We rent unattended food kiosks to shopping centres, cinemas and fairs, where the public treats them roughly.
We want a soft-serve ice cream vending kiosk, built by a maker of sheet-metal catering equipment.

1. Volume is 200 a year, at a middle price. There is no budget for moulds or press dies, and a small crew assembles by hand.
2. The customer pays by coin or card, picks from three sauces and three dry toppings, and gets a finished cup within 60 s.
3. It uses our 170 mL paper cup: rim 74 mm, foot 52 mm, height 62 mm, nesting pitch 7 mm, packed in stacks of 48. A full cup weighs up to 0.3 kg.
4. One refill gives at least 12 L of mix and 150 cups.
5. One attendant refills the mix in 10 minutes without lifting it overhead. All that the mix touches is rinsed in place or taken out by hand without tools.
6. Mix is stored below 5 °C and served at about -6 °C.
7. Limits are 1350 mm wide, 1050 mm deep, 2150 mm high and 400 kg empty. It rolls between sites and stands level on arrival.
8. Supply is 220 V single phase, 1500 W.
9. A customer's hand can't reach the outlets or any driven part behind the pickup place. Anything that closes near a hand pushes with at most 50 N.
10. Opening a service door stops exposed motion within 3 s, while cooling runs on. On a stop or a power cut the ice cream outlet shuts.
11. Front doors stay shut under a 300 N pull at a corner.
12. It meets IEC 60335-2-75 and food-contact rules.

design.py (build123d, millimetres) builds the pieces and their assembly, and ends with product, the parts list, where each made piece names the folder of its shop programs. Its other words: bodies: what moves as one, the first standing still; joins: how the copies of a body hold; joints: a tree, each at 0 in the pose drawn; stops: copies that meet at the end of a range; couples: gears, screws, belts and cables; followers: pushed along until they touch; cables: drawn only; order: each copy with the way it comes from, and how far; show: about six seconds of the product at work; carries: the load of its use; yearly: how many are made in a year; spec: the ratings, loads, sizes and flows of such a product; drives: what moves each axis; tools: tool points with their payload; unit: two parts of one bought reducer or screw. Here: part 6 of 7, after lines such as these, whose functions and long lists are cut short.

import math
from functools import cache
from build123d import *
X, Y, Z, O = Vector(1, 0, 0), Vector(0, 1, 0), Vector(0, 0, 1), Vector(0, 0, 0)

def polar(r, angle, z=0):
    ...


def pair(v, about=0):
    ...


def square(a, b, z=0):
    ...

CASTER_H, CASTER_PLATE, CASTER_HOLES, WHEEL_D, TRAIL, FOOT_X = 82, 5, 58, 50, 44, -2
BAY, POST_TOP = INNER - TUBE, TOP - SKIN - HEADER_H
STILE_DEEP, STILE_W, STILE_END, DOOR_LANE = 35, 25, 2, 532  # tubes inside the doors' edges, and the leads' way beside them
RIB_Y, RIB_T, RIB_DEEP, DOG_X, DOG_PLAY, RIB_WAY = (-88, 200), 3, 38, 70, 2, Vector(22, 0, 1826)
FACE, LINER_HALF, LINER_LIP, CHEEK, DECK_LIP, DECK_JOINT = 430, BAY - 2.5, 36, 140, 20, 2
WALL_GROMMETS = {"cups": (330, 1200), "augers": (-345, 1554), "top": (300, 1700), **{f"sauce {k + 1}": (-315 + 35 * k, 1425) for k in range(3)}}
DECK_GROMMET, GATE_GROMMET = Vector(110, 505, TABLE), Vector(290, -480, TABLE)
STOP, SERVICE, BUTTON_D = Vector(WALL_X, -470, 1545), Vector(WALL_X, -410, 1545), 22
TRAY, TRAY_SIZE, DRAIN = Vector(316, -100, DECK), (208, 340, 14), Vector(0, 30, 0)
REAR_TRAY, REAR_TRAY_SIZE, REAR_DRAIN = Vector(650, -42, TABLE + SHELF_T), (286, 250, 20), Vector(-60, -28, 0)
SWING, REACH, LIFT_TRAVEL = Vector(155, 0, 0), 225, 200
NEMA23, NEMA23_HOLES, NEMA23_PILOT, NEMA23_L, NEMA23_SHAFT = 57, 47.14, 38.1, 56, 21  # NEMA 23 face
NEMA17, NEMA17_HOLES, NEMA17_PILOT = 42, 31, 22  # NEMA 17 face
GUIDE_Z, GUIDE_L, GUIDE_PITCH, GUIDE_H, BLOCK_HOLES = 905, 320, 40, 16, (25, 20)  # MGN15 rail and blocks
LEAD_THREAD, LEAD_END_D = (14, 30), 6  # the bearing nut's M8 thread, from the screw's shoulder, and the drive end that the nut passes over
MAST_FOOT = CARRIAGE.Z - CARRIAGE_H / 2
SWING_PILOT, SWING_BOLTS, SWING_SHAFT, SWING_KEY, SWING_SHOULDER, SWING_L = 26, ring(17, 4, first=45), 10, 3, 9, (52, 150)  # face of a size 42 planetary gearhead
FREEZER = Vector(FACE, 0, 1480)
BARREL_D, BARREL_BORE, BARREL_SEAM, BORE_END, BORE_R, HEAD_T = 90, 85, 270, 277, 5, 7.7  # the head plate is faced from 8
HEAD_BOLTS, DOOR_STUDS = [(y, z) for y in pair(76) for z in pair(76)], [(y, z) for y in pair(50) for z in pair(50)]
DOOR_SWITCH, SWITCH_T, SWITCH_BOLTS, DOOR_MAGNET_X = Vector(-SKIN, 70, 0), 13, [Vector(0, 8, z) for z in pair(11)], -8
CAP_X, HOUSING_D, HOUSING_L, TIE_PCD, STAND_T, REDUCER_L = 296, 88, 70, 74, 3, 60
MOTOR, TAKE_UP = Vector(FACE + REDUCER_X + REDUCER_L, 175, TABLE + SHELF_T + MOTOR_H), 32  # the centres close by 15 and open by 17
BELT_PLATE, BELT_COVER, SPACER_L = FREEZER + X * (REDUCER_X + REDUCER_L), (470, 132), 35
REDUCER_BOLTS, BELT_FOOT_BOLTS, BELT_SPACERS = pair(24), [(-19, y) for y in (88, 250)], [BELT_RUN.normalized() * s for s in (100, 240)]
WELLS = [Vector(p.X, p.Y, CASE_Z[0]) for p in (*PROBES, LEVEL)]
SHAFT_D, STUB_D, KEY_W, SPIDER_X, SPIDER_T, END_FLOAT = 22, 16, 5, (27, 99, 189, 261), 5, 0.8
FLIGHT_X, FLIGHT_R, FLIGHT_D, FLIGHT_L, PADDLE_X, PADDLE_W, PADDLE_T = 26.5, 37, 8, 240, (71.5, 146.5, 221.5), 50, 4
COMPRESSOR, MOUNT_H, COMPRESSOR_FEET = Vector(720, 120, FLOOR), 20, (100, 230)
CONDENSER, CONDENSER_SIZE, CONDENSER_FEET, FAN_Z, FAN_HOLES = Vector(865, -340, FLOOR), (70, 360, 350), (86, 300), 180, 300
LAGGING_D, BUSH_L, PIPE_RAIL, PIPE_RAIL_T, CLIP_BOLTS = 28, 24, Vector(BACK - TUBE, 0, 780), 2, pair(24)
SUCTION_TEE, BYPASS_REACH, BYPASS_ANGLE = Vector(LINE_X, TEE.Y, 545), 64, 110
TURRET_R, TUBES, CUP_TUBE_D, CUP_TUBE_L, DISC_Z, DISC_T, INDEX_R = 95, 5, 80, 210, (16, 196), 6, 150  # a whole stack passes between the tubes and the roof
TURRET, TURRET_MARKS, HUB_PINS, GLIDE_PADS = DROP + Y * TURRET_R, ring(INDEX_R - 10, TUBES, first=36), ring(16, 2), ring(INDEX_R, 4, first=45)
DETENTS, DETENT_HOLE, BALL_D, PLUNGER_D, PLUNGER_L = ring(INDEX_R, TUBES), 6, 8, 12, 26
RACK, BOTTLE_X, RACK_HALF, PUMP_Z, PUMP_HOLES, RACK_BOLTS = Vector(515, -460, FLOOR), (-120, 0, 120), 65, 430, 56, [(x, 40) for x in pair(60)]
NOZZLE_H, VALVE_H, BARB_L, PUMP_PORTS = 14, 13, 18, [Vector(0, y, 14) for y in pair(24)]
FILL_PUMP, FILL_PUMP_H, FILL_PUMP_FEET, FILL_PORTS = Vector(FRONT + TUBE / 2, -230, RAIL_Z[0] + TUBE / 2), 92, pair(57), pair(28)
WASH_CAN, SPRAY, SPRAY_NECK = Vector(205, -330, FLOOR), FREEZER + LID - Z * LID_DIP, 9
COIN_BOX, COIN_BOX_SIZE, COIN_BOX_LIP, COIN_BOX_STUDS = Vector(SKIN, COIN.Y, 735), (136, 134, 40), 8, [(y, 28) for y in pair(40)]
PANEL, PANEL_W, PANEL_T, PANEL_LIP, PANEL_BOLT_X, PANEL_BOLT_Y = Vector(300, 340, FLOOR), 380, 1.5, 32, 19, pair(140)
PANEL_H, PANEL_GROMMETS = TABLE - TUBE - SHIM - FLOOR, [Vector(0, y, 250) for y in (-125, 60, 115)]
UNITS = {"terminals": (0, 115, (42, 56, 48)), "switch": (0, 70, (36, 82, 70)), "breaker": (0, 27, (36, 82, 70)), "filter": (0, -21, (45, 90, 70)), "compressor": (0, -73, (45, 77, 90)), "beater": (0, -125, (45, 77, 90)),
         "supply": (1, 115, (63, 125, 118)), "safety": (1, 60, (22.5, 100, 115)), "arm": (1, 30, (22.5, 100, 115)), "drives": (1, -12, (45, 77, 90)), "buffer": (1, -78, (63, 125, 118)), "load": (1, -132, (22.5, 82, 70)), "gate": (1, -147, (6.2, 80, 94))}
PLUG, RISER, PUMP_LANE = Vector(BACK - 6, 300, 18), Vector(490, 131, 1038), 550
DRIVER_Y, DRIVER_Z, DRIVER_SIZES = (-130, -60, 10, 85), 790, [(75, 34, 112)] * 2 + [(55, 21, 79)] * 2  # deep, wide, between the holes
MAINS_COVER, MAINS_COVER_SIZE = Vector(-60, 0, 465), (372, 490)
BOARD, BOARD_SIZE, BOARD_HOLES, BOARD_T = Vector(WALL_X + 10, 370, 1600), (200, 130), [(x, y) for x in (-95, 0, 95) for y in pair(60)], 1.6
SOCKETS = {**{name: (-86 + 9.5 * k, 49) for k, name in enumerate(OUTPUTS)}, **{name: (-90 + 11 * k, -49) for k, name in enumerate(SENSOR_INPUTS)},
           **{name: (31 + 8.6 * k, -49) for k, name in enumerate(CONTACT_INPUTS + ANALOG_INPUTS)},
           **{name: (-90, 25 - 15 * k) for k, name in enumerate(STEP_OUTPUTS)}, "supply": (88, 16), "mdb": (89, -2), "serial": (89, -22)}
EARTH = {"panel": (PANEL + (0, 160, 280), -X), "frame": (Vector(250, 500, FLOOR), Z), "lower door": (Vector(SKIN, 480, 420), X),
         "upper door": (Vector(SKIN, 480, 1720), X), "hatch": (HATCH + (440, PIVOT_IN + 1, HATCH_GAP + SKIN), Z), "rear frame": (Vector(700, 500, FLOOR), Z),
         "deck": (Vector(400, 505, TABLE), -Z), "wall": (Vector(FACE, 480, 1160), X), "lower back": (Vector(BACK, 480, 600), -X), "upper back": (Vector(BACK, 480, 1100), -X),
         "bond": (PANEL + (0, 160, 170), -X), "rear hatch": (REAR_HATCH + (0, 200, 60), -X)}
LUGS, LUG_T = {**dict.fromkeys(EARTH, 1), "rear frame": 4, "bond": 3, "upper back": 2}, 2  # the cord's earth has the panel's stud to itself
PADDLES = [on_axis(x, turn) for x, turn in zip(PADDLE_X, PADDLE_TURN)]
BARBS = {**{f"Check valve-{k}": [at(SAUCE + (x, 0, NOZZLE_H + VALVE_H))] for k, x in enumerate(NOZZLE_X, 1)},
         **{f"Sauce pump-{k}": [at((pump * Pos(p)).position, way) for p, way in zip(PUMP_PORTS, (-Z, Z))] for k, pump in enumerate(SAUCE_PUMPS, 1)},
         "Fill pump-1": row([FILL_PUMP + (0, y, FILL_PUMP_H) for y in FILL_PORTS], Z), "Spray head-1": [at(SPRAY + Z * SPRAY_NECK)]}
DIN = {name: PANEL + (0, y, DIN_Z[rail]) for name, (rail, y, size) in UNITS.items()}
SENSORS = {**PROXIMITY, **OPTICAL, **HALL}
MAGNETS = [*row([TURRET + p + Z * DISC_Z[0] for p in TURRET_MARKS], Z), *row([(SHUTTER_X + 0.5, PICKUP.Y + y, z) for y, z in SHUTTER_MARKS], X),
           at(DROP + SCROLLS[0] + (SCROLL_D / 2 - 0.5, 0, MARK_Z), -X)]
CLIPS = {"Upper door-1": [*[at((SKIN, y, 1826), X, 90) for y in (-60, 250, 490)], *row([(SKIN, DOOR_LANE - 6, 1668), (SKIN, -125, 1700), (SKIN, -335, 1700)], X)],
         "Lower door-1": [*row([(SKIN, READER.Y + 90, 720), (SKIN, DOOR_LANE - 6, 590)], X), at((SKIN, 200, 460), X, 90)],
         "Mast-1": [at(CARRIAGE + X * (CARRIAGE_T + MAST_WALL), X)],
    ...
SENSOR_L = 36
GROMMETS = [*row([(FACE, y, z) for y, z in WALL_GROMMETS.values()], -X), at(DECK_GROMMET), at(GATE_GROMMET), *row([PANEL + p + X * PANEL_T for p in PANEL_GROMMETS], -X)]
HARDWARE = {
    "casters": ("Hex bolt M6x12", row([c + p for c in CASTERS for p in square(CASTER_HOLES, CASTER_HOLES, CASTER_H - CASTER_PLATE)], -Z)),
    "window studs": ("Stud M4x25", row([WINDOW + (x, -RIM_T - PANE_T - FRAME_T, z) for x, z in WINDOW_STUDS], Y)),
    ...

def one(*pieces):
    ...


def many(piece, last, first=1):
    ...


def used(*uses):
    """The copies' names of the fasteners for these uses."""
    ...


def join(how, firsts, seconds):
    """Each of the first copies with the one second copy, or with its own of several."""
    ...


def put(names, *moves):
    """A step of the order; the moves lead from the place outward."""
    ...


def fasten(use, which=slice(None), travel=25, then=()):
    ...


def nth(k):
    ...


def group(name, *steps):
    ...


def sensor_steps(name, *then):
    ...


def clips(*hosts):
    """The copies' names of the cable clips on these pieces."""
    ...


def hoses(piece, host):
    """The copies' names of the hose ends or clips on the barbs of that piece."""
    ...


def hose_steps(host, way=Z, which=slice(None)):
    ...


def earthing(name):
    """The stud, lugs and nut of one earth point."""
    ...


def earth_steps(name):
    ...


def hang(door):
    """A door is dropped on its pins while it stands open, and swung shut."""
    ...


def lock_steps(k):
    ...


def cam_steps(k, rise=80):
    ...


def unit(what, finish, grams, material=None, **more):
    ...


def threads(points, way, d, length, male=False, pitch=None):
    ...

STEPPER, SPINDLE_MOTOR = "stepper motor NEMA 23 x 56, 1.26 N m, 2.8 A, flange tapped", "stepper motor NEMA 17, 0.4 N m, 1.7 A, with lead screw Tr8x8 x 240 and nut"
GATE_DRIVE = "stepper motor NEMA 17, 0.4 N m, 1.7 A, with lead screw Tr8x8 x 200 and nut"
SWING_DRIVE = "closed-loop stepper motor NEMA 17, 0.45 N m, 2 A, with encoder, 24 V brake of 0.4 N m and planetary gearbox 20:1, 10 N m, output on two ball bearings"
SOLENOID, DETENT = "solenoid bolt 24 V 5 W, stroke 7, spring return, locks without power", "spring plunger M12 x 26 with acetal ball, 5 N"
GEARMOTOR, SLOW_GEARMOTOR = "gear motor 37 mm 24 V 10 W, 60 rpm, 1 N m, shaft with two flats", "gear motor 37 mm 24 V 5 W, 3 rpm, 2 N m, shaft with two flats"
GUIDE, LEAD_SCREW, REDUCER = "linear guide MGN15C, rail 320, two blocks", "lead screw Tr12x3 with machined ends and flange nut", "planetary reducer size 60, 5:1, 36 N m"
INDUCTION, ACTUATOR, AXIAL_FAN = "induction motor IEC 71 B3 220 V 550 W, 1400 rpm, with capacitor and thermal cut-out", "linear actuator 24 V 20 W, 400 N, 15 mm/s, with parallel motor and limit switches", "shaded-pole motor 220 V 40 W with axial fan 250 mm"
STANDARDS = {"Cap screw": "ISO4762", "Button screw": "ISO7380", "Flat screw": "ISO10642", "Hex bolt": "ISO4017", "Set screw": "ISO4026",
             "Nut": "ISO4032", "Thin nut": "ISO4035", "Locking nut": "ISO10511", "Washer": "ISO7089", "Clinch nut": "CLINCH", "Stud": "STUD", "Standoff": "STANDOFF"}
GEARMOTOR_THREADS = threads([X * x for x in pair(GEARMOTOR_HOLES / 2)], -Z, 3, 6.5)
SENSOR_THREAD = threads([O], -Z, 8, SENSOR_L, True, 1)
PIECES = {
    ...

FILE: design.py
    "Shutter nut": unit(SPINDLE_MOTOR, "brass", 12, "brass", threads=threads([Y * y for y in pair(8)], Z, 3, 3.5)),
    "Shutter solenoid": unit(SOLENOID, "zinc steel", 60, "steel", threads=threads([O], -Z, 8, 16, True, 1)),
    "Shutter bolt": unit(SOLENOID, "stainless steel", 14, "steel"),
    "Gate motor": unit(GATE_DRIVE, "black paint", 260, "steel", threads=threads(square(NEMA17_HOLES, NEMA17_HOLES), -Z, 3, 4.5)),
    "Gate screw": unit(GATE_DRIVE, "stainless steel", 95, "stainless steel"),
    "Gate nut": unit(GATE_DRIVE, "brass", 12, "brass", threads=threads([Y * y for y in pair(8)], Z, 3, 3.5)),
    "Guide rail": unit(GUIDE, "steel", 340, "steel"),
    "Guide block": unit(GUIDE, "steel", 59, "steel", threads=threads([(GUIDE_H, p.X, p.Y) for p in square(*BLOCK_HOLES)], -X, 3, 4.5)),
    "Lift bearing outer": {"bought": "BEARING 608"},
    "Lift bearing inner": {"bought": "BEARING 608"},
    "Lift screw": unit(LEAD_SCREW, "steel", 240, "steel", threads=threads([Z * -LEAD_THREAD[0]], -Z, 8, LEAD_THREAD[1] - LEAD_THREAD[0], True)),
    "Lift nut": unit(LEAD_SCREW, "bronze", 50, "bronze"),
    "Spacer sleeve": unit("spacer sleeve 8.2 x 12 x 10", "steel", 5, "steel"),
    "Bearing nut": {"bought": "ISO10511 M8"},
    "Coupling": unit("clamp coupling 8 x 6, 25 x 25", "aluminium", 30, "aluminium"),
    "Stepper": unit(STEPPER, "black paint", 670, "steel", threads=threads(square(NEMA23_HOLES, NEMA23_HOLES), -Z, 4, 10)),
    "Stepper rotor": unit(STEPPER, "steel", 28, "steel"),
    "Swing drive": unit(SWING_DRIVE, "black paint", 950, "steel", threads=threads(SWING_BOLTS, -Z, 4, 8)),
    "Swing shaft": unit(SWING_DRIVE, "steel", 100, "steel"),
    "Stop pin": unit("half-grooved pin 6 x 12", "stainless steel", 3, "stainless steel"),
    "Cable bush": unit("rubber cable bush for a hole of 4.5", "black rubber", 0.1, "rubber EPDM"),
    "Fork sensor": unit("slotted optical sensor 24 V, slot 5", "black plastic", 4),
    "Cup sensor": unit("diffuse infrared sensor 24 V", "black plastic", 10),
    "Proximity sensor": unit("inductive sensor M8x1 24 V, range 4 on all metals", "nickel", 15, "brass", threads=SENSOR_THREAD),
    "Optical sensor": unit("diffuse photoelectric sensor M8x1 24 V, range set up to 100", "nickel", 15, "brass", threads=SENSOR_THREAD),
    "Hall sensor": unit("Hall sensor M8x1 24 V", "nickel", 15, "brass", threads=SENSOR_THREAD),
    "Magnet": {"bought": "MAGNET 5x5"},
    "Detent body": unit(DETENT, "stainless steel", 15, "stainless steel", threads=threads([O], -Z, PLUNGER_D, PLUNGER_L, True, 1.75)),
    "Detent ball": unit(DETENT, "white plastic", 0.4, "acetal (POM)"),
    "Drive pin": unit("half-grooved pin 6 x 12", "stainless steel", 3, "stainless steel"),
    "Glide pad": unit("round PTFE standoff 15 x 16, tapped M5", "white plastic", 5, "PTFE", threads=threads([O], Z, 5, DISC_Z[0])),  # pads and detent ask 1.5 N m of the turret motor
    "Cup": unit("paper cup 170 mL", "white paint", 5, "card", prop=True),
    "Cup stack": unit("stack of 48 paper cups", "white paint", 240, "card", prop=True),
    "Pipe tee": unit("copper solder tee 10", "copper", 14, "copper"),
    "Diverter valve": unit("3-way solenoid valve R404A 24 V 8 W, solder ends, with an orifice insert in one outlet", "brass", 260, "brass"),
    "Elbow": unit("copper solder elbow 10", "copper", 12, "copper"),
    "Expansion valve": unit("constant-pressure expansion valve R404A, solder ends", "brass", 280, "brass"),
    "Pressure regulator": unit("evaporator pressure regulator R404A, solder ends 10, set to boil at -2 C", "brass", 400, "brass"),
    "Bypass valve": unit("hot-gas bypass regulator R404A, solder ends 10, set to open under 2.2 bar absolute", "brass", 420, "brass"),
    "Suction accumulator": unit("suction line liquid separator 0.7 L with standpipe, oil bleed, foot and foam sleeve, solder ends 10", "black paint", 900, "copper"),
    "Pressure switch": unit("low-pressure switch R404A 24 V, opens at 1.3 bar absolute, solder tail 6", "brass", 40, "brass"),
    "Drier": unit("filter drier, solder ends 10, with process stub", "copper", 90, "copper"),
    "Access valve": unit("refrigerant access valve 1/4 SAE with cap, solder tail 6", "brass", 22, "brass"),
    "Pipe clip": unit("saddle clip 28, two holes", "zinc steel", 20, "steel"),
    "Pipe bush": unit("rubber pipe bush 10 x 28 x 24", "black rubber", 15, "rubber EPDM"),
    "Upper lagging": unit("slit foam pipe insulation 10 x 9 x 770, self-adhesive", "black foam", 22, "foam"),
    "Lower lagging": unit("slit foam pipe insulation 10 x 9 x 470, self-adhesive", "black foam", 13, "foam"),
    "Compressor lagging": unit("slit foam pipe insulation 10 x 9 x 370, self-adhesive", "black foam", 10, "foam"),
    "Freezer foam": unit("two-part polyurethane pouring resin, which rises to a closed-cell foam of 40 kg/m3", "#e3d7a8 foam", 1000, "foam"),
    "Well plug": unit("closed-cell foam cord 22 x 25, slit for a lead", "black foam", 1, "foam"),
    "Spray head": unit("deflector spray nozzle 360 degrees, bore 4, bulkhead M16x1.5 with a barb for hose 10", "stainless steel", 30, "stainless steel", threads=threads([O], Z, 16, SPRAY_NECK, True, 1.5)),
    "Spray nut": unit("bulkhead nut M16x1.5", "stainless steel", 8, "stainless steel", threads=threads([O], Z, 16, 5, pitch=1.5)),
    "Fill pump": unit("peristaltic pump 24 V 30 W, 2 L/min, 1 bar, food-grade tube, barbs for hose 10", "white plastic", 900),
    "Wash can": unit("can 10 L with cap, for sanitiser", "white plastic", 480, "HDPE"),
    "Door switch": unit("magnetic safety switch 24 V 0.4 A, two reed contacts in series, off beyond 8 mm, IP69K", "yellow plastic", 30, "PA6"),
    "Door magnet": unit("actuating magnet in a stainless screw capsule M6x8", "stainless steel", 4, "stainless steel", threads=threads([O], -Z, 6, 8, True)),
    "Level probe": unit("hygienic level sensor M8x1 24 V with bonded seal", "stainless steel", 16, "stainless steel", threads=threads([O], -Z, 8, 18, True, 1)),
    "Agitator bush": unit("flanged plain bearing 12 x 15 x 12, food grade", "white plastic", 1, "acetal (POM)"),
    "Probe": unit("surface temperature probe NTC 10k", "stainless steel", 5, "stainless steel"),
    "Shaft seal": unit("V-ring face seal V-20A, food grade", "black rubber", 3, "rubber FKM"),
    "Beater bearing outer": {"bought": "BEARING 6005"},
    "Beater bearing inner": {"bought": "BEARING 6005"},
    "Reducer": unit(REDUCER, "aluminium", 1000, "aluminium", threads=threads([(x, 0, REDUCER_L) for x in REDUCER_BOLTS], -Z, 4, 9)),
    "Reducer output": unit(REDUCER, "steel", 250, "steel"),
    "Reducer input": unit(REDUCER, "steel", 150, "steel"),
    "Belt": unit("V-belt SPZ 962", "black rubber", 70, "rubber"),
    "Belt spacer": unit("hexagon spacer M5, male and female, body 35", "zinc steel", 14, "steel", threads=threads([O], -Z, 5, 6, True) + threads([Z * SPACER_L], -Z, 5, 12)),
    "Cover spacer": unit("hexagon spacer M5, male and female, body 60", "zinc steel", 24, "steel", threads=threads([O], -Z, 5, 6, True) + threads([Z * -MAINS_COVER.X], -Z, 5, 12)),
    "Beater motor": unit(INDUCTION, "#56626e paint", 7000, "aluminium"),
    "Beater rotor": unit(INDUCTION, "steel", 2300, "steel"),
    "Door seal": {"bought": "ORING 92x4", "material": "silicone"},
    "Piston seal": {"bought": "ORING 20x2.5", "material": "silicone"},
    "Nose seal": {"bought": "ORING 16x2.5", "material": "silicone"},
    "Door stud": {"bought": "ROD M8x60", "finish": "stainless steel"},
    "Hand nut": unit("star knob nut M8", "white plastic", 22, "PA6", threads=threads([O], Z, 8, 24)),
    "Hand screw": unit("star knob screw M5x100", "black plastic", 24, "stainless steel", threads=threads([Z * -80], -Z, 5, 20, True)),
    "Thumb screw": unit("knurled thumb screw DIN 464 M5x10", "stainless steel", 15, "stainless steel", threads=threads([O], -Z, 5, 10, True)),
    "Push rod case": unit(ACTUATOR, "aluminium", 480, "aluminium"),
    "Push rod": unit(ACTUATOR, "stainless steel", 70, "stainless steel"),
    "Release pin": unit("knurled thumb screw M5x25 with plain shank", "stainless steel", 16, "stainless steel", threads=threads([Z * -17], -Z, 5, 8, True)),
    "Rubber mount": unit("anti-vibration mount 28 x 20 with steel sleeve", "black rubber", 20, "rubber NR"),
    "Compressor": unit("hermetic compressor R404A 220 V 580 W with starter and overload cut-out", "black paint", 17500, "steel"),
    "Condenser": unit("finned condenser 360 x 350 x 70 with high-pressure switch", "dark grey paint", 4500, "copper",
                      threads=threads([(-CONDENSER_SIZE[0] / 2, p.X, FAN_Z + p.Y) for p in square(FAN_HOLES, FAN_HOLES)], X, 5, 12)),
    "Fan motor": unit(AXIAL_FAN, "black paint", 1900, "steel"),
    "Fan impeller": unit(AXIAL_FAN, "aluminium", 350, "aluminium"),
    "Gearmotor": unit(GEARMOTOR, "zinc steel", 180, "steel", threads=GEARMOTOR_THREADS),
    "Gearmotor shaft": unit(GEARMOTOR, "steel", 8, "steel"),
    "Turret motor": unit(SLOW_GEARMOTOR, "zinc steel", 190, "steel", threads=GEARMOTOR_THREADS),
    "Turret shaft": unit(SLOW_GEARMOTOR, "steel", 8, "steel"),
    "Check valve": unit("duckbill check valve in a rigid body, M10x1 with sealing ring and a barb for hose 10, food grade", "white plastic", 4, "PP", threads=threads([O], -Z, 10, 7, True, 1)),
    "Hose end": unit("braided silicone hose 10 x 14, the length that sits on a barb", "white rubber", 2, "silicone"),
    "Hose clip": unit("ratchet hose clip 13 to 15, opened by hand", "white plastic", 1, "PA6"),
    "Sauce pump": unit("peristaltic pump 24 V 10 W, 180 mL/min, 2 bar, tube bore 6.4, barbs for hose 10", "white plastic", 220),
    "Sauce bottle": unit("sauce bottle 2 L with cap", "white plastic", 130, "HDPE"),
    "DIN rail": unit("top-hat rail 35 x 7.5 x 340", "zinc steel", 115, "steel"),
    "Terminal block": unit("clip-on terminal blocks L, N, PE 4 mm2", "grey plastic", 90, "PA6"),
    "Main switch": unit("clip-on main switch 2-pole 250 V 20 A", "white plastic", 150, "PA6"),
    "Breaker": unit("clip-on ground-fault circuit breaker C10 30 mA", "white plastic", 190, "PA6"),
    "Mains filter": unit("clip-on mains filter 250 V 10 A", "grey plastic", 300, "PA6"),
    "Contactor": unit("clip-on contactor 12 A, coil 24 V 3 W", "grey plastic", 480, "PA6"),
    "Power supply": unit("clip-on power supply 220 V to 24 V 10 A", "aluminium", 1000, "PA6"),
    "Safety relay": unit("clip-on safety relay 24 V 2 W, with instant and delayed contacts", "yellow plastic", 190, "PA6"),
    "Buffer module": unit("clip-on capacitor buffer module 24 V 10 A, 1 kJ, with mains-fail contact", "aluminium", 900, "PA6"),
    "Current relay": unit("clip-on current relay 0.5 to 5 A, with trip contact and 0 to 5 V output", "grey plastic", 120, "PA6"),
    "Service switch": unit("panel key switch 22 mm, 24 V, spring return", "grey plastic", 60, "PA6", threads=threads([O], -Z, BUTTON_D, 14, True, 1.5)),
    "Stop button": unit("panel emergency stop button 22 mm, two break contacts", "red plastic", 70, "PA6", threads=threads([O], -Z, BUTTON_D, 14, True, 1.5)),
    "Button nut": unit("ring nut M22x1.5", "black plastic", 2, "PA6", threads=threads([O], Z, BUTTON_D, 6, pitch=1.5)),
    "Stepper driver": unit("stepper driver DM542 24 V 4.2 A", "black paint", 230, "aluminium"),
    "Swing driver": unit("closed-loop stepper driver CL42T 24 V 3 A, with brake output", "black paint", 210, "aluminium"),
    "Shutter driver": unit("stepper driver DM320T 24 V, set to 0.3 A", "black paint", 90, "aluminium"),
    "Gate driver": unit("stepper driver DM320T 24 V, set to 0.5 A", "black paint", 90, "aluminium"),
    "Gate relay": unit("clip-on relay 6.2 wide, coil 24 V 0.2 W, one changeover contact 6 A", "grey plastic", 30, "PA6"),
    "Earth lug": unit("earth ring terminal M4 with toothed washer", "brass", 1, "brass"),
    "Tapping screw": {"bought": "TAPPING 4.2x9.5"},
    "Long tapping screw": {"bought": "TAPPING 4.2x16"},
    "Security screw": unit("tamper-proof tapping screw 4.2 x 13 with a keyed recess", "zinc steel", 2, "steel", threads=threads([O], -Z, 4.2, 13, True, -1.4)),
    "Sensor nut": {"bought": "ISO4035 M8x1"},
    **{name: {"bought": f"{STANDARDS[kind]} {size}"} for name, _ in HARDWARE.values() for kind, size in [name.rsplit(" ", 1)] if kind in STANDARDS},
}
PIECES["Head plate"]["threads"] = threads([(0, y, z) for y, z in DOOR_STUDS], X, 8, HEAD_T)

LOCKED = {"hatch lock": "hatch", "lower door lock": "lower door", "upper door lock": "upper door", "bottom lock": "lower door", "rear hatch lock": "rear hatch"}
BODIES = {
    "frame": [],
    "lift": [*one("Carriage", "Nut block", "Lift nut", "Mast", "Motor seat", "Swing drive", "Fork sensor"), *many("Guide block", 2), *many("Stop pin", 2), *many("Cable bush", 2), *clips("Mast-1"),
             *used("carriage", "nut block", "lift nut", "mast", "swing motor", "fork")],
    "lift screw": [*one("Lift screw", "Spacer sleeve", "Bearing nut", "Coupling", "Stepper rotor"), *many("Lift bearing inner", 2)],
    "swing": [*one("Arm", "Splash cap", "Arm shield", "Cup pocket", "Cup sensor", "Cup", "Swing shaft"), *used("clamp", "pocket", "cap", "cup sensor", "shield")],
    "draw": one("Piston", "Push rod", "Release pin", "Piston seal", "Nose seal"),
    "beater": [*one("Beater shaft", "End pusher", "Drive socket", "Beater bearing inner", "Reducer output", "Shaft seal"), *many("Beater spider", len(SPIDER_X)), *many("Beater flight", 2),
               *many("Beater paddle", 3), *many("Scraper", 3)],
    "reducer input": [*one("Reducer input", "Reducer pulley"), used("pulleys")[0]],
    "beater rotor": [*one("Beater rotor", "Motor pulley"), used("pulleys")[1]],
    "agitator": [*one("Agitator shaft", "Agitator cap", "Agitator sleeve", "Agitator blade"), "Gearmotor shaft-5", *used("agitator")],
    "fan": one("Fan impeller"),
    "separator": ["Scroll-1", "Gearmotor shaft-4", "Magnet-9"],
    "ring gear": one("Ring gear"),
    "detent": one("Detent ball"),
    **{f"scroll {k}": [f"Scroll-{k}"] for k in (2, 3, 4)},
    "turret": [*one("Turret hub", "Turret shaft"), *many("Turret disc", 2), *many("Cup tube", TUBES), *many("Cup stack", TUBES - 1), *many("Magnet", TUBES), *many("Drive pin", 2), *used("turret hub")],
    **{f"auger {k}": [f"Auger hub-{k}", f"Auger spiral-{k}", f"Gearmotor shaft-{k}", used("augers")[k - 1]] for k in (1, 2, 3)},
    "hatch": [*one("Hatch", "Lock body", "Lock nut"), *earthing("hatch")],
    "rear hatch": [*one("Rear hatch", "Moving leaf"), "Lock body-5", "Lock nut-5", *earthing("rear hatch")],
    "lower door": [*one("Lower door", "Coin acceptor", "Card reader", "Coin box", "Cash box"), *many("Door dog", 2), "Lock body-2", "Lock nut-2", *many("Hinge socket", 2), *many("Hinge leaf", 6, 5), *earthing("lower door"),
                   *many("Lower stile", 2), *many("Door rail", 2), "Lock body-4", "Lock nut-4", *one("Coin chute", "Coin bracket"),
                   *clips("Lower door-1"), *used("pay studs", "pay", "box studs", "coin box", "chute studs", "coin chute")],
    "upper door": [*one("Upper door", "View pane", "View frame", "Door gasket", "Touch screen", "Shutter bracket", "Shutter motor", "Shutter solenoid"),
                   *many("Door rim", 2), *many("Upper stile", 2), *many("Door rib", 2), *many("Rib grommet", 2), *many("Shutter guide", 2), "Lock body-3", "Lock nut-3",
                   *many("Hinge socket", 4, 3), *many("Hinge leaf", 8, 7), *many("Hall sensor", 5, 3), *used("sensor nuts")[-3:], *earthing("upper door"), *clips("Upper door-1"),
                   *used("track studs", "door studs", "view studs", "view", "track", "door nuts", "shutter motor")],
    "shutter": [*one("Shutter", "Shutter lug", "Shutter nut"), *many("Magnet", 8, 6), *used("lug", "shutter nut")],
    "shutter screw": one("Shutter screw"),
    "bolt": one("Shutter bolt"),
    "gate": [*one("Gate", "Gate nut"), *used("gate nut")],
    "gate screw": one("Gate screw"),
    **{lock: [f"Lock plug-{k}", f"Lock cam-{k}", used("cam washers")[k - 1], used("cams")[k - 1]] for k, lock in enumerate(LOCKED, 1)},
    **{f"swivel {k}": [f"Caster body-{k}", f"Caster thumb wheel-{k}", f"Caster foot-{k}"] for k in (1, 2, 3, 4)},
    **{f"wheel {k}": [f"Caster wheel-{k}"] for k in (1, 2, 3, 4)},
}

JOINS = [
    # MIG: plinth, frame and shell
    *join("weld", [*many("Bearer", 2), *many("Front post", 2), *many("Rear post", 2), *many("Leg", 2)], "Plinth-1"),
    *join("weld", many("Caster pad", 4), ["Bearer-1", "Bearer-1", "Bearer-2", "Bearer-2"]),
    *[pair_ for post in many("Front post", 2) for pair_ in join("weld", ["Header-1", *many("Cross rail", 2)], post)],
    *join("weld", many("Rear post", 2), "Header-2"), *join("weld", many("Stringer", 2), "Cross rail-2"), *join("weld", many("Stringer", 2), many("Leg", 2)),
    *join("weld", many("Header", 3), "Roof-1"),
    *join("weld", [*one("Front post", "Rear post", "Roof", "Hatch jamb"), *many("Hatch sill", 2)], "Window wall-1"),
    *join("weld", ["Front post-2", "Rear post-2", "Roof-1", *many("Hinge leaf", 4)], "Plain wall-1"),
    *join("weld", many("Strike", 3), "Front post-1"), *join("weld", "Back tab-1", "Rear post-1"),
    # TIG: hinges, doors, mast and all that touches food
    *join("weld", many("Hinge leaf", 8), many("Hinge pin", 4) + many("Hinge socket", 4)),
    *join("weld", many("Hinge leaf", 6, 5), "Lower door-1"), *join("weld", [*many("Hinge leaf", 8, 7), "Door rim-2"], "Door rim-1"), *join("weld", many("Door rim", 2), "Upper door-1"),
    *join("weld", many("Upper stile", 2), "Upper door-1"), *join("weld", many("Upper stile", 2), many("Door rim", 2)[::-1]), *join("weld", many("Lower stile", 2) + many("Door rail", 2), "Lower door-1"),
    *[pair_ for stile in many("Lower stile", 2) for pair_ in join("weld", many("Door rail", 2), stile)], *join("weld", many("Door dog", 2), "Door rail-2"),
    *join("weld", one("Rear jamb", "Fixed leaf", "Moving leaf", "Coin chute"), one("Upper back", "Upper back", "Rear hatch", "Coin bracket")),
    *join("weld", many("Door rib", 2), "Upper door-1"), *join("weld", many("Door dog", 2), "Lower door-1"), *join("weld", ["Mast collar-1", *many("Cable collar", 2)], "Deck-1"),
    *join("weld", one("Motor seat", "Chute front", "Chute spout", "Pickup cheek", "Gate frame", "Gate frame"), one("Mast", "Chute", "Chute front", "Pickup guard", "Pickup guard", "Pickup cheek")),
    *join("weld", many("Drain spigot", 2), one("Drip tray", "Rear tray")),
    *join("weld", one("Hopper", "Agitator flange"), "Agitator post-1"), *join("weld", one("Agitator cap", "Agitator blade"), "Agitator sleeve-1"),
    *join("weld", one("Head plate", "Rear cap", "Feed neck"), "Cylinder-1"), *join("weld", one("Feed neck", "Case top"), "Hopper-1"), *join("weld", "Case front-1", "Head plate-1"),
    *join("weld", one("Case front", "Case back", "Case top", "Agitator post"), "Case trough-1"), *join("weld", one("Case front", "Case back"), "Case top-1"),
    *join("weld", many("Beater spider", len(SPIDER_X)) + many("Beater paddle", 3) + one("End pusher"), "Beater shaft-1"),
    *[pair_ for spider in many("Beater spider", len(SPIDER_X)) for pair_ in join("weld", many("Beater flight", 2), spider)],
    *join("weld", many("Auger spiral", 3), many("Auger hub", 3)), *join("weld", many("Sauce nozzle", 3), "Sauce bracket-1"),
    *join("solder", one("Compressor", "Condenser line", "Condenser", "Liquid line", "Drier", "Diverter valve", "Expansion valve", "Feed line", "Elbow", "Evaporator coil", "Pipe tee"),
          one("Discharge line", "Condenser", "Liquid line", "Drier", "Diverter valve", "Expansion valve", "Feed line", "Elbow", "Evaporator coil", "Pipe tee", "Suction line")),
    *join("solder", one("Suction line", "Accumulator line", "Bypass valve"), "Pipe tee-2"), *join("solder", one("Discharge line", "Condenser line", "Bypass valve"), "Pipe tee-3"),
    *join("solder", one("Accumulator line", "Compressor line", "Pressure switch"), "Suction accumulator-1"), *join("solder", "Compressor line-1", "Compressor-1"),
    # Switched on, the diverter shuts off the cylinder's feed and meters a small flow through the hopper's coil instead.
    # That flow returns straight to the suction line, through a regulator that keeps the hopper's floor above the mix's freezing point.
    # Of the compressor's 5 g/s the hopper takes about 2.3; the bypass makes up the rest with hot gas, which boils off the unused liquid in the accumulator
    *join("solder", one("Diverter valve", "Pressure regulator", "Hopper"), "Hopper coil-1"), *join("solder", one("Pressure regulator", "Pipe tee"), "Return line-1"),
    *join("solder", "Evaporator coil-1", "Cylinder-1"), *join("solder", many("Access valve", 2), one("Compressor", "Drier")),
    *join("clamp", many("Pipe clip", 2), many("Pipe bush", 2)), *join("glue", one("Upper lagging", "Lower lagging", "Compressor lagging"), one("Suction line", "Suction line", "Compressor line")),
    *join("press", used("window studs"), "Window frame-1"), *join("press", used("wall nuts", "standoffs"), "Dispensing wall-1"), *join("press", used("deck nuts"), "Deck-1"),
    *join("press", used("earth studs"), one("Power panel", "Plinth", "Lower door", "Upper door", "Hatch", "Plinth", "Deck", "Dispensing wall", "Lower back", "Upper back", "Power panel", "Rear hatch")),
    *join("press", used("plinth nuts", "compressor nuts"), "Plinth-1"), *join("press", used("shelf nuts"), "Shelf-1"), *join("press", used("belt nuts"), "Belt plate-1"),
    *join("press", used("cover nuts"), "Power panel-1"), *join("press", used("gate studs"), "Gate frame-1"), *join("press", used("topping nuts"), "Topping bracket-1"),
    *join("press", used("track studs", "door studs", "view studs"), "Upper door-1"), *join("press", used("pay studs", "box studs", "chute studs"), "Lower door-1"),
    *join("press", many("Pivot pin", 2), many("Hatch sill", 2)), *join("press", many("Stop pin", 2) + many("Cable bush", 2), "Motor seat-1"),
    *join("press", one("Beater bearing outer", "Beater bearing inner", "Agitator bush"), one("Bearing housing", "Drive socket", "Agitator post")),

    *join("press", "Lift bearing inner-2", "Lift screw-1"), *join("press", many("Drive pin", 2), "Turret hub-1"), *join("press", many("Well plug", len(WELLS)), "Case trough-1"),
    *[pair_ for host in BARBS for pair_ in join("press", hoses("Hose end", host), host) + join("clamp", hoses("Hose clip", host), hoses("Hose end", host))], *join("snap", "Spout-1", "Freezer door-1"),
    *join("clamp", ["Coupling-1", "Coupling-1", "Arm-1"], one("Lift screw", "Stepper rotor", "Swing shaft")),
    *join("snap", many("Grommet", len(GROMMETS)), ["Dispensing wall-1"] * len(WALL_GROMMETS) + ["Deck-1"] * 2 + ["Power panel-1"] * 3), *join("snap", many("Rib grommet", 2), many("Door rib", 2)),
    *join("snap", [*one("Terminal block", "Main switch", "Breaker", "Mains filter"), *many("Contactor", 2)], "DIN rail-1"),
    *join("snap", [*one("Power supply", "Buffer module", "Current relay", "Gate relay"), *many("Safety relay", 2), "Contactor-3"], "DIN rail-2"),
    *join("glue", one("Hopper", "Case trough"), "Freezer foam-1"), *join("glue", many("Probe", 2), one("Hopper", "Cylinder")),
    *join("glue", many("Door buffer", 3), many("Strike", 3)), *join("glue", many("Lift buffer", 2), many("Bearing block", 2)),
    *join("glue", one("Door gasket", "Deck sealant", "Air collar", "Hatch tape"), one("Door rim", "Deck", "Lower back", "Hatch jamb")), *join("magnet", "Air filter-1", "Lower back-1"),
    *join("glue", many("Magnet", len(MAGNETS)), ["Turret disc-1"] * TUBES + ["Shutter-1"] * 3 + ["Scroll-1"]), *[pair_ for host in CLIPS for pair_ in join("glue", clips(host), host)],
    *join("glue", many("Cup tube", TUBES), "Turret disc-1"), *join("glue", many("Cup tube", TUBES), "Turret disc-2"),
    *join("rests", one("Drip tray", "Drip grid", "Waste can", "Hopper lid", "Feed tube", "Cup"), one("Deck", "Drip tray", "Plinth", "Hopper", "Feed neck", "Cup pocket")),
    *join("rests", one("Rear tray", "Float switch", "Cash box", "Agitator cap", "Wash can", "Turret disc"), one("Shelf", "Waste can", "Coin box", "Agitator shaft", "Plinth", "Turret hub")),
    *join("rests", many("Sauce bottle", 3), "Sauce rack-1"), *join("rests", many("Canister", 3), "Topping block-1"), *join("rests", many("Canister lid", 3), many("Canister", 3)),
]

OUT_FRONT, OUT_BACK = X * -600, X * 700
ORDER = [
    # The welded cabinet
    put("Plinth-1"), fasten("plinth nuts", travel=45), fasten("compressor nuts", travel=45), put(many("Bearer", 2), Z * -60), put(many("Caster pad", 4), Z * -30),
    put([*many("Front post", 2), *many("Rear post", 2), *many("Leg", 2)], Z * 50), *earth_steps("frame"), *earth_steps("rear frame"),
    put(many("Cross rail", 2), X * -100), put(many("Stringer", 2), Z * 800), put(many("Header", 2), Z * 80), put(many("Strike", 3), X * -100), put("Back tab-1", X * 60),
    group("roof", put("Roof-1"), put("Header-3", Z * -80)), put("@roof", Z * 100),
    group("window wall", put("Window wall-1"), put([*many("Hatch sill", 2), "Hatch jamb-1"], Y * 120)), put("@window wall", Y * -120), put("Plain wall-1", Y * 120),
    put(many("Hinge leaf", 4), Y * 30), put(many("Hinge pin", 4), Y * 30),
    *[put([f"Caster {part}-{k}" for part in ("plate", "body", "wheel", "thumb wheel", "foot")], Z * -40) for k in (1, 2, 3, 4)],
    *[fasten("casters", slice(k, None, 4), 13, [corner * 1.5, Z * -80]) for k, corner in enumerate(square(CASTER_HOLES, CASTER_HOLES))],
    put("Cord gland-1", Z * 30), put("Gland nut-1", Z * -50),
    # Window and hatch
    group("window", put("Window frame-1"), fasten("window studs", travel=-30), put("Window pane-1", Y * 30), put("Window rim-1", Y * 30)), put("@window", Y * -40), fasten("window", travel=70),
    group("hatch", put("Hatch-1"), *earth_steps("hatch"), *lock_steps(1)),
    put("Hatch tape-1", X * 20, Y * -40), put("Pivot washer-1", Y * -30), put("@hatch", Y * -50), put("Pivot pin-1", Z * -30, Y * 70), put("Pivot pin-2", Z * 30, Y * 70), *cam_steps(1),
    *sensor_steps("hatch", Y * 70), *sensor_steps("lower door"), *sensor_steps("upper door"), *sensor_steps("lower back"), *sensor_steps("upper back"), put(many("Door buffer", 3), X * -30),
    # Liner and shelf
    group("wall", put("Dispensing wall-1"), fasten("wall nuts", travel=40), fasten("standoffs", travel=-20), put(many("Grommet", 6), X * -20), *earth_steps("wall"), put(clips("Dispensing wall-1"), X * 40)),
    put("@wall", OUT_BACK), fasten("wall foot"), put(many("Shim pack", 4), X * -40), fasten("wall head"), put(one("LED bar", "UV lamp"), X * -40, Z * -80), fasten("lamps", travel=40, then=[Z * -80]),
    group("deck", put("Deck-1"), put(["Mast collar-1", *many("Cable collar", 2)], Z * 170), fasten("deck nuts"), put(many("Grommet", 8, 7), Z * 170), *earth_steps("deck"), put("Arm rest-1", Z * 170), fasten("rest")),
    put("@deck", Z * 18, OUT_FRONT), fasten("deck", travel=40, then=[OUT_FRONT]), {"put": ["Deck sealant-1"], "in_place": "poured"},
    *[step for k, y in enumerate(pair(45)) for side in [slice(2 * k, 2 * k + 2)]
      for step in (put(f"Side pane-{k + 1}", Y * -y, Z * -70, OUT_FRONT), fasten("pane feet", side), put(many("Pane spacer", 4)[side], X * -100), fasten("panes", side))],
    put(one("Stop button", "Service switch"), X * -60), fasten("buttons", travel=60),
    group("shelf", put("Shelf-1"), fasten("shelf nuts", travel=30)), put("@shelf", OUT_BACK), fasten("shelf"),
    group("tray", put("Drip tray-1"), put("Drain spigot-1", Z * -20), put("Drip grid-1", Z * 20)), put("@tray", Z * 70, OUT_FRONT),
    group("rear tray", put("Rear tray-1"), put("Drain spigot-2", Z * -20)), put("@rear tray", Z * 50, OUT_BACK),
    # Lift and arm
    group("fixed bearing", put("Bearing block-1"), put(one("Lift bearing outer", "Lift bearing inner"), Z * 20), put("Bearing retainer-1", Z * 20), fasten("retainer"), put("Lift buffer-1", Z * 20),
          *sensor_steps("lift"), put("Lift screw-1", Z * 60), put("Spacer sleeve-1", Z * -50), put("Bearing nut-1", Z * -40)),
    group("carriage", put("Nut block-1"), put("Lift nut-1", Z * -30), fasten("lift nut"), put("Carriage-1", X * -20), fasten("nut block")),
    group("lift motor", put("Motor block-1"), put(one("Stepper", "Stepper rotor"), Z * -30), fasten("lift motor"), put("Coupling-1", Z * 30)),
    group("lift drive", put("@fixed bearing"), put("@carriage", Z * 330), put(["Lift bearing outer-2", "Lift bearing inner-2"], Z * 20), put("Bearing block-2", Z * 20),
          put("Lift buffer-2", X * -40), put("@lift motor", Z * -30)),
    group("lift", put("Lift plate-1"), put(["Guide rail-1", *many("Guide block", 2)], X * 30), fasten("guide", slice(4, 8)),
          {**fasten("guide", slice(4)), "aside": {name: Z * LIFT_TRAVEL for name in many("Guide block", 2)}}, put("@lift drive", X * 60), fasten("lift blocks"), fasten("carriage", travel=60)),
    put("@lift", X * 20, Z * -70, X * 850), fasten("lift plate", travel=100),
    group("mast", put("Mast-1"), put("Motor seat-1", Z * 20), put(many("Stop pin", 2) + many("Cable bush", 2), Z * 20), put(one("Swing drive", "Swing shaft"), Z * -420), fasten("swing motor"), put("Fork sensor-1", Z * 20), fasten("fork"),
          put(clips("Mast-1"), X * 5, Z * -80)),
    put("@mast", Z * 370, OUT_FRONT), fasten("mast", travel=90),
    group("arm", put("Arm-1"), put("Cup pocket-1", Z * 50), fasten("pocket"), put("Cup sensor-1", Z * -30), fasten("cup sensor"),
          put("Arm shield-1", Z * -40), fasten("shield"), fasten("clamp")),
    put("@arm", Z * 55, OUT_FRONT), put("Splash cap-1", Z * 50, OUT_FRONT), fasten("cap"),
    # Power panel
    group("panel", put("Power panel-1"), *earth_steps("panel"), *earth_steps("bond"), fasten("cover nuts", travel=40), put(many("Grommet", 11, 9), X * -20), put(many("DIN rail", 2), X * -20), fasten("rails"),
          put(one("Stepper driver", "Swing driver", "Shutter driver", "Gate driver"), X * -20), fasten("drivers", travel=90),
          put([*one("Terminal block", "Main switch", "Breaker", "Mains filter", "Power supply", "Buffer module", "Current relay", "Gate relay"), *many("Safety relay", 2), *many("Contactor", 3)], X * -90),
          put(many("Cover spacer", 4), X * -130), put("Mains cover-1", X * -130), fasten("mains cover", travel=80)),
    put("@panel", X * 20, Y * -270, X * 800), fasten("panel foot"), put("Shim pack-5", X * 40), fasten("panel head", then=[Y * 60]), put(clips("Power panel-1"), Y * -30, OUT_BACK), put(clips("Stringer-1", "Stringer-2"), Z * -30, Y * 60, OUT_BACK),
    # Freezer
    group("hopper", put("Hopper-1"), put("Feed neck-1", Z * -20), put("Agitator post-1", Z * -340), put("Hopper coil-1", Z * -70)),
    group("return", put("Return line-1"), put("Pipe tee-1", X * 20), put("Pressure regulator-1", Y * -20)),
    group("valves", put("Diverter valve-1"), put("Expansion valve-1", X * -20), put("Drier-1", X * 20), put("Access valve-2", Y * -20)),
    group("barrel", put("Cylinder-1"), put("Head plate-1", X * -20), put("Rear cap-1", X * 20), put("Case front-1", X * 320), put("Evaporator coil-1", X * 300), put("Elbow-1", Z * 100),
          put("@hopper", Z * 230), put("Feed line-1", Y * -150), put("Case back-1", X * 160), put("Case trough-1", Z * -340), put("Case top-1", Z * 40),
          put("Agitator flange-1", Z * -20), put("@return", Z * -20), put("@valves", Z * -20)),  # then the bore is honed and the head plate faced
    group("socket", put("Drive socket-1"), put(one("Beater bearing outer", "Beater bearing inner"), X * 40), put("Bearing housing-1", X * 70)),
    group("stirrer", put("Agitator sleeve-1"), put("Agitator cap-1", Z * 20), put("Agitator blade-1", Z * -40)),
    group("agitator", put(["Gearmotor-5", "Gearmotor shaft-5"]), put("Agitator plate-1", Z * 30), fasten("agitator motor")),
    group("freezer", put("@barrel"), {"put": ["Freezer foam-1"], "in_place": "poured"}, put("Agitator bush-1", Z * 40), put("Level probe-1", Z * 180), fasten("level", travel=300),
          put(many("Probe", 2), Z * -260), put(many("Well plug", len(WELLS)), Z * -150), put("@agitator", Z * -40), fasten("agitator plate", travel=70),
          put("Agitator shaft-1", Z * 350), fasten("agitator", travel=150), put("@socket", X * 120), put("Freezer stand-1", X * 50),
          put(one("Reducer", "Reducer output", "Reducer input"), X * 80), fasten("ties", travel=180)),
    put("@freezer", OUT_BACK), fasten("head plate"), fasten("stand"),
    put(one("Beater motor", "Beater rotor"), OUT_BACK), *[put(used("motor nuts")[k::2], Y * y) for k, y in enumerate(pair(30))], fasten("motor washers"), fasten("motor", travel=30),
    group("belt plate", put("Belt plate-1"), fasten("belt nuts", travel=35), put(many("Belt spacer", 2), X * 20)), put("@belt plate", X * 120), fasten("belt plate"),
    *[fasten("belt foot", nth(k), 15, [Y * y, X * 150]) for k, y in enumerate(pair(40))],
    put(one("Reducer pulley", "Motor pulley"), X * 80), fasten("pulleys"),
    {"put": ["Belt-1"], "in_place": "wound"},  # it is laid on with the motor slid in, then tensioned by sliding it out
    put("Belt cover-1", X * 80), fasten("belt cover"),
    group("beater", put("Beater shaft-1"), *[put(spider, X * -300) for spider in many("Beater spider", len(SPIDER_X))[::-1]],
          *[put(f"Beater paddle-{k}", p.x_axis.direction * 40) for k, p in enumerate(PADDLES, 1)],
          *[{**put(f"Beater flight-{k}", X * 320), "lead": FLIGHT_L, "at": FREEZER} for k in (1, 2)],
          put("End pusher-1", X * -40), *[put(f"Scraper-{k}", p.x_axis.direction * 30) for k, p in enumerate(PADDLES, 1)], put("Shaft seal-1", X * 60)),
    put(many("Door stud", 4), X * -30), put("Door switch-1", OUT_FRONT), fasten("door switch"), put("Draw bracket-1", OUT_FRONT), fasten("draw bracket", travel=90),
    put(one("Push rod case", "Push rod"), Z * 60, OUT_FRONT), fasten("push rod"), put("Draw cover-1", OUT_FRONT), fasten("cover"),
    # From here to the fill cover, all comes off again by hand for washing
    put("@beater", X * -800), group("piston", put("Piston-1"), put("Piston seal-1", Z * -70), put("Nose seal-1", Z * -20)),
    group("head", put("Freezer door-1"), put("Spout-1", Z * -30), put("Door magnet-1", Y * 20), put("@piston", Z * 120), put("Door seal-1", X * 20)), put("@head", OUT_FRONT), put(many("Hand nut", 4), X * -40),
    put("Release pin-1", Y * -40), put("Feed tube-1", Z * 165, X * -750), put("@stirrer", Z * 156, Y * -30, Z * -14, X * -750),
    group("lid", put("Hopper lid-1"), put(["Spray head-1", "Level probe-2"], Z * -40), put("Spray nut-1", Z * 40), fasten("full"), *hose_steps("Spray head")), put("@lid", Z * 35, X * -850),
    put("Fill cover-1", OUT_FRONT), fasten("fill cover"),
    # Condensing unit
    put(many("Rubber mount", 4), Z * 30), put("Compressor-1", X * 400), fasten("compressor", travel=40), put("Access valve-1", X * 120),
    put("Condenser-1", X * 200), fasten("condenser", travel=380), put(one("Fan motor", "Fan impeller"), X * -400, Y * 20, X * -500), fasten("fan"),
    group("accumulator", put("Suction accumulator-1"), put("Pressure switch-1", Z * 20)), put("@accumulator", X * 300), fasten("accumulator", travel=400),
    {**put("Pipe rail-1", X * 100), "turn": {"at": PIPE_RAIL, "axis": X, "angle": 25}}, *[fasten("pipe rail", nth(k), 40, [Y * -y, Z * 80]) for k, y in enumerate(pair(80))],
    *[group(line, put(line), {"put": [bush], "along": line}) for line, bush in zip(one("Suction line", "Liquid line"), many("Pipe bush", 2))],
    group("hot gas", put("Pipe tee-3"), put("Discharge line-1", Y * 20), put("Condenser line-1", Y * -20), put("Bypass valve-1", Z * 20)),
    group("pipework", put("@hot gas"), put("Pipe tee-2", polar(-20, BYPASS_ANGLE)), put("Accumulator line-1", Z * -20), put("@Suction line-1", Z * 20)),
    put("Compressor line-1", X * 150), put("@pipework", X * 300), put("@Liquid line-1", X * 300),
    {"put": one("Upper lagging", "Lower lagging", "Compressor lagging"), "in_place": "opened"}, put(many("Pipe clip", 2), X * 60), fasten("pipe clips", travel=50),
    # Cups
    group("driven scroll", put("Scroll-1"), put("Magnet-9", X * 20)),
    group("separator", put("Separator housing-1"), put(["Gearmotor-4", "Gearmotor shaft-4"], Z * -30), fasten("separator motor", travel=50), put("Ring gear-1", Z * 45), put("@driven scroll", Z * 45),
          put(many("Scroll", 4, 2), Z * 45), *sensor_steps("stack"), *sensor_steps("turn")),
    group("magazine", put("Turret disc-1"), put(many("Magnet", TUBES), Z * -20), put(many("Cup tube", TUBES), Z * 30), put("Turret disc-2", Z * 50)),
    group("hub", put("Turret hub-1"), put(many("Drive pin", 2), Z * 20)),
    group("cup station", put("Cup plate-1"), put("@separator", Z * -220), fasten("separator"), put(one("Turret motor", "Turret shaft"), Z * -230), fasten("turret motor"), *sensor_steps("turret"),
          put(one("Detent body", "Detent ball"), Z * 30), fasten("plunger", nth(0)), fasten("plunger", nth(1)),
          put("@hub", Z * 30), fasten("turret hub"), put(many("Glide pad", len(GLIDE_PADS)), Z * 30), fasten("pads")),
    put("@cup station", Z * 24, OUT_FRONT), fasten("cup plate", then=[Z * -70, OUT_FRONT]), fasten("cup foot", travel=40, then=[OUT_FRONT]),
    put("@magazine", Z * 30, OUT_FRONT),
    # Sauces and toppings
    group("nozzles", put("Sauce bracket-1"), put(many("Sauce nozzle", 3), Z * 40), put(many("Check valve", 3), Z * 20), *hose_steps("Check valve")), put("@nozzles", OUT_FRONT), fasten("sauce", then=[Z * -30]),
    *[group(f"auger {k}", put(f"Auger hub-{k}"), put(f"Auger spiral-{k}", X * -30)) for k in (1, 2, 3)],
    group("auger drive", put("Topping bracket-1"), fasten("topping nuts", travel=70), *[put([f"Gearmotor-{k}", f"Gearmotor shaft-{k}"], X * 90) for k in (1, 2, 3)], fasten("auger motors"),
          *[put(f"@auger {k}", X * -30) for k in (1, 2, 3)], fasten("augers")),
    put("@auger drive", OUT_FRONT), fasten("topping"),
    group("canisters", put("Topping block-1"), put(many("Canister", 3), Z * 20), put(many("Canister lid", 3), Z * 20)), put("@canisters", OUT_FRONT),
    group("chute", put("Chute-1"), put("Chute front-1", X * -20), put("Chute spout-1", Z * -20), put(many("Outlet flap", 3), X * -50), fasten("flaps", travel=50), fasten("flap nuts")), put("@chute", OUT_FRONT), put(many("Hand screw", 2), X * -110),
    group("rack", put("Sauce rack-1"), put(many("Sauce pump", 3), Y * -200), fasten("pumps"), *hose_steps("Sauce pump", -Z, slice(0, None, 2)), *hose_steps("Sauce pump", Z, slice(1, None, 2))),
    put("@rack", Z * 10, Y * 30, X * -750), fasten("rack"),
    *[put(f"Sauce bottle-{k}", Z * 10, X * (-265 - x), Y * 60, X * -400) for k, x in enumerate(BOTTLE_X, 1)][::-1],
    put("Fill pump-1", X * -300), fasten("fill pump"), *hose_steps("Fill pump"), put("Wash can-1", OUT_FRONT),
    group("gate", put("Gate-1"), put("Gate nut-1", Y * -20), fasten("gate nut")),
    group("gate frame", put("Gate frame-1"), fasten("gate studs", travel=-20)),
    group("hood", put("Pickup guard-1"), put("Pickup cheek-1", Y * 30), put("@gate frame", X * 30), put("@gate", X * 60), put(many("Gate guide", 2), X * 60),
          fasten("gate guides", travel=60), put(one("Gate motor", "Gate screw"), Y * -220), fasten("gate motor", travel=8, then=[X * 50]), *sensor_steps("closed")),
    put("@hood", Z * 24, OUT_FRONT), fasten("guard", travel=40, then=[OUT_FRONT]), put("Cup-1", Z * 70, OUT_FRONT),
    group("waste", put("Waste can-1"), put("Float switch-1", Z * 360)), put("@waste", OUT_FRONT),
    put("Main board-1", OUT_BACK), fasten("board"),
    *[put(f"Cup stack-{k}", Vector(0.5, 0, CUP_TUBE_L + 3), Y * -300, Z * -70, OUT_FRONT) for k in (2, 3, 1, 4)],  # as at each refill
    # Doors and back
    put(many("Hinge washer", 4), Z * 30),
    group("coin chute", put("Coin bracket-1"), put("Coin chute-1", Y * -20)),
    group("lower door", put("Lower door-1"), put(many("Lower stile", 2), X * 60), put(many("Door rail", 2), X * 60),
          put(many("Hinge leaf", 6, 5), Y * 20), put(many("Hinge socket", 2), Y * 20), put(many("Door dog", 2), X * 60), fasten("pay studs", travel=-20), fasten("chute studs", travel=-20),
          fasten("box studs", travel=-20), *earth_steps("lower door"), *lock_steps(2), *lock_steps(4), put(one("Coin acceptor", "Card reader"), X * 80), fasten("pay", travel=120), put("Coin box-1", X * 120), fasten("coin box"),
          put("@coin chute", X * 140), fasten("coin chute"), put("Cash box-1", Z * (COIN_BOX_LIP - 0.5), X * 140), put(clips("Lower door-1"), X * 50)),
    hang("@lower door"), *cam_steps(2), *cam_steps(4, 420),
    group("shutter", put("Shutter-1"), put(many("Magnet", 8, 6), X * 20), put("Shutter lug-1", X * 20), fasten("lug", travel=45), put("Shutter nut-1", Z * 20), fasten("shutter nut")),
    group("shutter drive", put("Shutter bracket-1"), put(one("Shutter motor", "Shutter screw"), Z * 260), fasten("shutter motor"), put("@shutter", Z * -40)),
    group("upper door", put("Upper door-1"), put("Door rim-1", Y * 600), put("Door rim-2", Y * -600), put(many("Upper stile", 2), X * 60), put(many("Hinge leaf", 8, 7), Y * 20), put(many("Hinge socket", 4, 3), Y * 20),
          put(many("Door rib", 2), X * 60), put(many("Rib grommet", 2), Y * 20), fasten("track studs", travel=-25), fasten("door studs", travel=-20), fasten("view studs", travel=-20),
          *earth_steps("upper door"), *lock_steps(3), put("View pane-1", X * 80), put("View frame-1", X * 80), fasten("view", travel=80),
          put("Touch screen-1", X * 50), put("@shutter drive", X * 50), fasten("door nuts", travel=50), put(many("Shutter guide", 2), X * 50), fasten("track", travel=50),
          *sensor_steps("shut"), *sensor_steps("open"), *sensor_steps("guard"), put(one("Shutter solenoid", "Shutter bolt"), X * 70), put(clips("Upper door-1"), X * 50), put("Door gasket-1", X * 50)),
    hang("@upper door"), *cam_steps(3),
    group("lower back", put("Lower back-1"), put("Air collar-1", X * -30), *earth_steps("lower back")), put("@lower back", X * 60),
    group("upper back", put("Upper back-1"), put("Rear jamb-1", X * -30), put("Rear hatch-1", X * 30), put(one("Fixed leaf", "Moving leaf"), X * 30),
          *earth_steps("upper back"), *earth_steps("rear hatch"), *lock_steps(5), *cam_steps(5), *sensor_steps("rear hatch")),
    put("@upper back", X * 60), fasten("back"), put(one("Air filter", "Mains plug"), X * 60),
]


def cable(d, *route, finish="black rubber"):
    """A lead through these corners, which are rounded. It starts on the frame; a body's name holds for the corners after it."""
    corners, bodies, body = [], [], "frame"
    for item in route:
        if isinstance(item, str):
            body = item
        else:
            corners.append(Vector(item))
            bodies.append(body)
    runs = [b - a for a, b in zip(corners, corners[1:])]
    ways = [run.normalized() for run in runs]
    room = [run.length * (0.95 if k in (0, len(runs) - 1) else 0.49) for k, run in enumerate(runs)]
    through = [[bodies[0], corners[0], ways[0]]]
    for k in range(1, len(runs)):
        cut = min(5 * d * math.tan(math.radians(max(20, ways[k - 1].get_angle(ways[k])) / 2)), room[k - 1], room[k])
        through += [[bodies[k], corners[k] - ways[k - 1] * cut, ways[k - 1]], [bodies[k], corners[k] + ways[k] * cut, ways[k]]]
    return {"d": d, "finish": finish, "through": [*through, [bodies[-1], corners[-1], ways[-1]]]}


def to_board(socket, point):
    """From a point behind the dispensing wall to a socket of the main board."""
    (x, y, z), end = point, BOARD + (BOARD_T, *SOCKETS[socket])
    return [point, *[(x, end.Y, z)] * (abs(end.Y - y) > 45 and abs(end.Z - z) > 45), (x, end.Y, end.Z), end]


def past_wall(grommet, dy, dz, front, back):
    y, z = WALL_GROMMETS[grommet]
    return (front, y + dy, z + dz), (back, y + dy, z + dz)


def wall_lead(socket, d, route, grommet, dy, dz, front, back):
    before, behind = past_wall(grommet, dy, dz, front, back)
    return cable(d, *route, before, *to_board(socket, behind))


def riser(socket, k, x, y):
    """From under the deck round the power panel and up behind the wall, in the k-th place of the bundle."""
    a, b = 6 * (k % 5 - 2), 6 * (k // 5 - 2)
    (lane, side, z), up = RISER + (a, -a, -b), BOARD.Y + b
    return [(x, y, z), (x, side, z), (lane, side, z), (lane, up, z), (lane, up, 1150), *[(FACE + 19 + a, up, v) for v in (1250, 1350)], *to_board(socket, (lane, up, 1450))]


def terminal(name, top, dy=0, deep=25):
    """A screw terminal on top of a rail unit (1) or under it (-1), and the corner off it."""
    foot, high = DIN[name] + (-deep, dy, 0), UNITS[name][2][1]
    return [foot + Z * top * high / 2, foot + Z * top * (max(high, 100) / 2 + 30)]


def unit_lead(socket, k, d, name, deep):
    """From the top of a rail unit, before the mains cover, to the main board."""
    foot = terminal(name, 1, deep=deep)[0]
    return cable(d, foot, *riser(socket, k, foot.X, foot.Y))


def stop_lead(k, *route):
    """From a switch of the stop circuit, by the k-th lane under the deck, to the safety relay."""
    end, last, z = terminal("safety", 1, 5 * (k % 4 - 1.5), 70 + 8 * (k // 4))[0], Vector(route[-1]), 985 + 4 * k
    return cable(3, *route, *[(last.X, last.Y, z)] * (last.X != end.X), (end.X, last.Y, z), (end.X, end.Y, z), end)


def door_switch_lead(k, name):
    """From the freezer door's switch, down behind the dispensing wall and round the power panel, to the front of a rail unit."""
    start, end = FREEZER + DOOR_SWITCH + (-SWITCH_T / 2, 16 + 4 * k, 18), DIN[name] + (-UNITS[name][2][2], 0, 15)
    lane, x, y, z = 580 + 4 * k, 144 - 4 * k, 140 - 4 * k, 975 + 4 * k
    return cable(2.5, start, start + Z * (115 - 4 * k), *past_wall("top", 10 * k - 5, 4, 408, lane), (lane, 360, 1400), (lane, 360, z), (lane, y, z), (x, y, z), (x, y, end.Z), (x, end.Y, end.Z), end)


def jumper(d, first, second):
    return cable(d, *first, *second[::-1])


def filtered_lead(side, deep, name, top, dy=0):
    """From the load side of the filter, under it, up through the gap beside it to another rail unit."""
    gap = [terminal("filter", end, 26 * side, deep)[1] for end in (-1, 1)]
    return jumper(5, terminal("filter", -1, -14 * side, deep) + gap, terminal(name, top, dy, deep))


def tail(sensor, length=20):
    tip = SENSORS[sensor][0]
    return [(tip * Pos(0, 0, -SENSOR_L - more)).position for more in (0, length)]


def lug(name, way, length=40, k=1):
    """The end of a wire in the k-th lug of an earth stud, and the corner off it."""
    point, out = EARTH[name]
    return [point + out * LUG_T * k + way * 5, point + out * (LUG_T * k + 6) + way * length]


def upper_hinge(k):
    """Down the upper door, across its hinge in a slack bight, and through the deck."""
    hole = DECK_GROMMET + polar(6, 360 * k / 7)
    return [(10 + 4 * k, DOOR_LANE, 1640), (41.5, BAY - 4.5, 1560 - 8 * k), "frame", (54, hole.Y, 1400 - 8 * k), (hole.X + 60, hole.Y, 1290), (hole.X, hole.Y, 1200)], hole.X, hole.Y


def lower_hinge(k):
    return [(15 + 8 * k, DOOR_LANE, 620), (15 + 8 * k, BAY - 12, 720), "frame", (170, 500 + 8 * k, 820), (120, 470 + 8 * k, 900)]


def lift_loop(x, y):
    """Down the mast, through its clip, and through a hanging loop that the lift's travel takes up."""
    return [(x, y, MAST_FOOT + 150), (x, y, MAST_FOOT - 20), "frame", (x, y, 560), (x + 85, y, 560)]


def driver(k, z):
    """A plug on a stepper driver's front, and the corner before it."""
    return [PANEL + (x, DRIVER_Y[k], DRIVER_Z + z) for x in (-DRIVER_SIZES[k][0], -105 - 8 * k)]


def gate_relay(z):
    """A terminal on the gate relay's front, and the corner before it."""
    return [DIN["gate"] + (x, 0, z) for x in (-UNITS["gate"][2][2], z - 155)]


def driver_feed(k, name, top):
    """From the switched side of a rail unit, before the mains cover, to the k-th stepper driver."""
    (foot, corner), (plug, before) = terminal(name, top, 12 * (k % 2) - 6, 70), driver(k, -26)
    return cable(4, foot, corner, *[(before.X, corner.Y, corner.Z)] * (top < 0), before - Z * 54, before, plug)


def panel_way(k, dy, front, back):
    hole = PANEL + PANEL_GROMMETS[k]
    return [(front, hole.Y + dy, hole.Z), (back, hole.Y + dy, hole.Z)]


def upper_door_lead(k, d, route, onward, **more):
    bight, x, y = upper_hinge(k)
    return cable(d, "upper door", *route, *bight, *onward(x, y), **more)


def through_ribs(k, y):
    """Along the upper door's top from y, in the k-th place of the bundle."""
    p = polar(5.6, 72 * k)
    return [RIB_WAY + (p.X, v, p.Y) for v in (y, DOOR_LANE)]


def up_the_door(k, y):
    return [(50 + 2 * k, y, 1600), *[(p.X, y, 1660) for p in through_ribs(k, y)[:1]], *through_ribs(k, y)]


EARTH_WIRE, HOSE = {"finish": "green rubber"}, {"finish": "white rubber"}
STARTER, MOTOR_BOX = COMPRESSOR + (-120, 0, MOUNT_H + 100), MOTOR + (-75, 40, 75)
DRAIN_FOOT, REAR_DRAIN_FOOT = TRAY + DRAIN - Z * 39, REAR_TRAY + REAR_DRAIN - Z * 39
FILL_ENDS, PUMP_END = [FILL_PUMP + (0, y, FILL_PUMP_H + BARB_L) for y in FILL_PORTS], PUMP_PORTS[1].Y + BARB_L
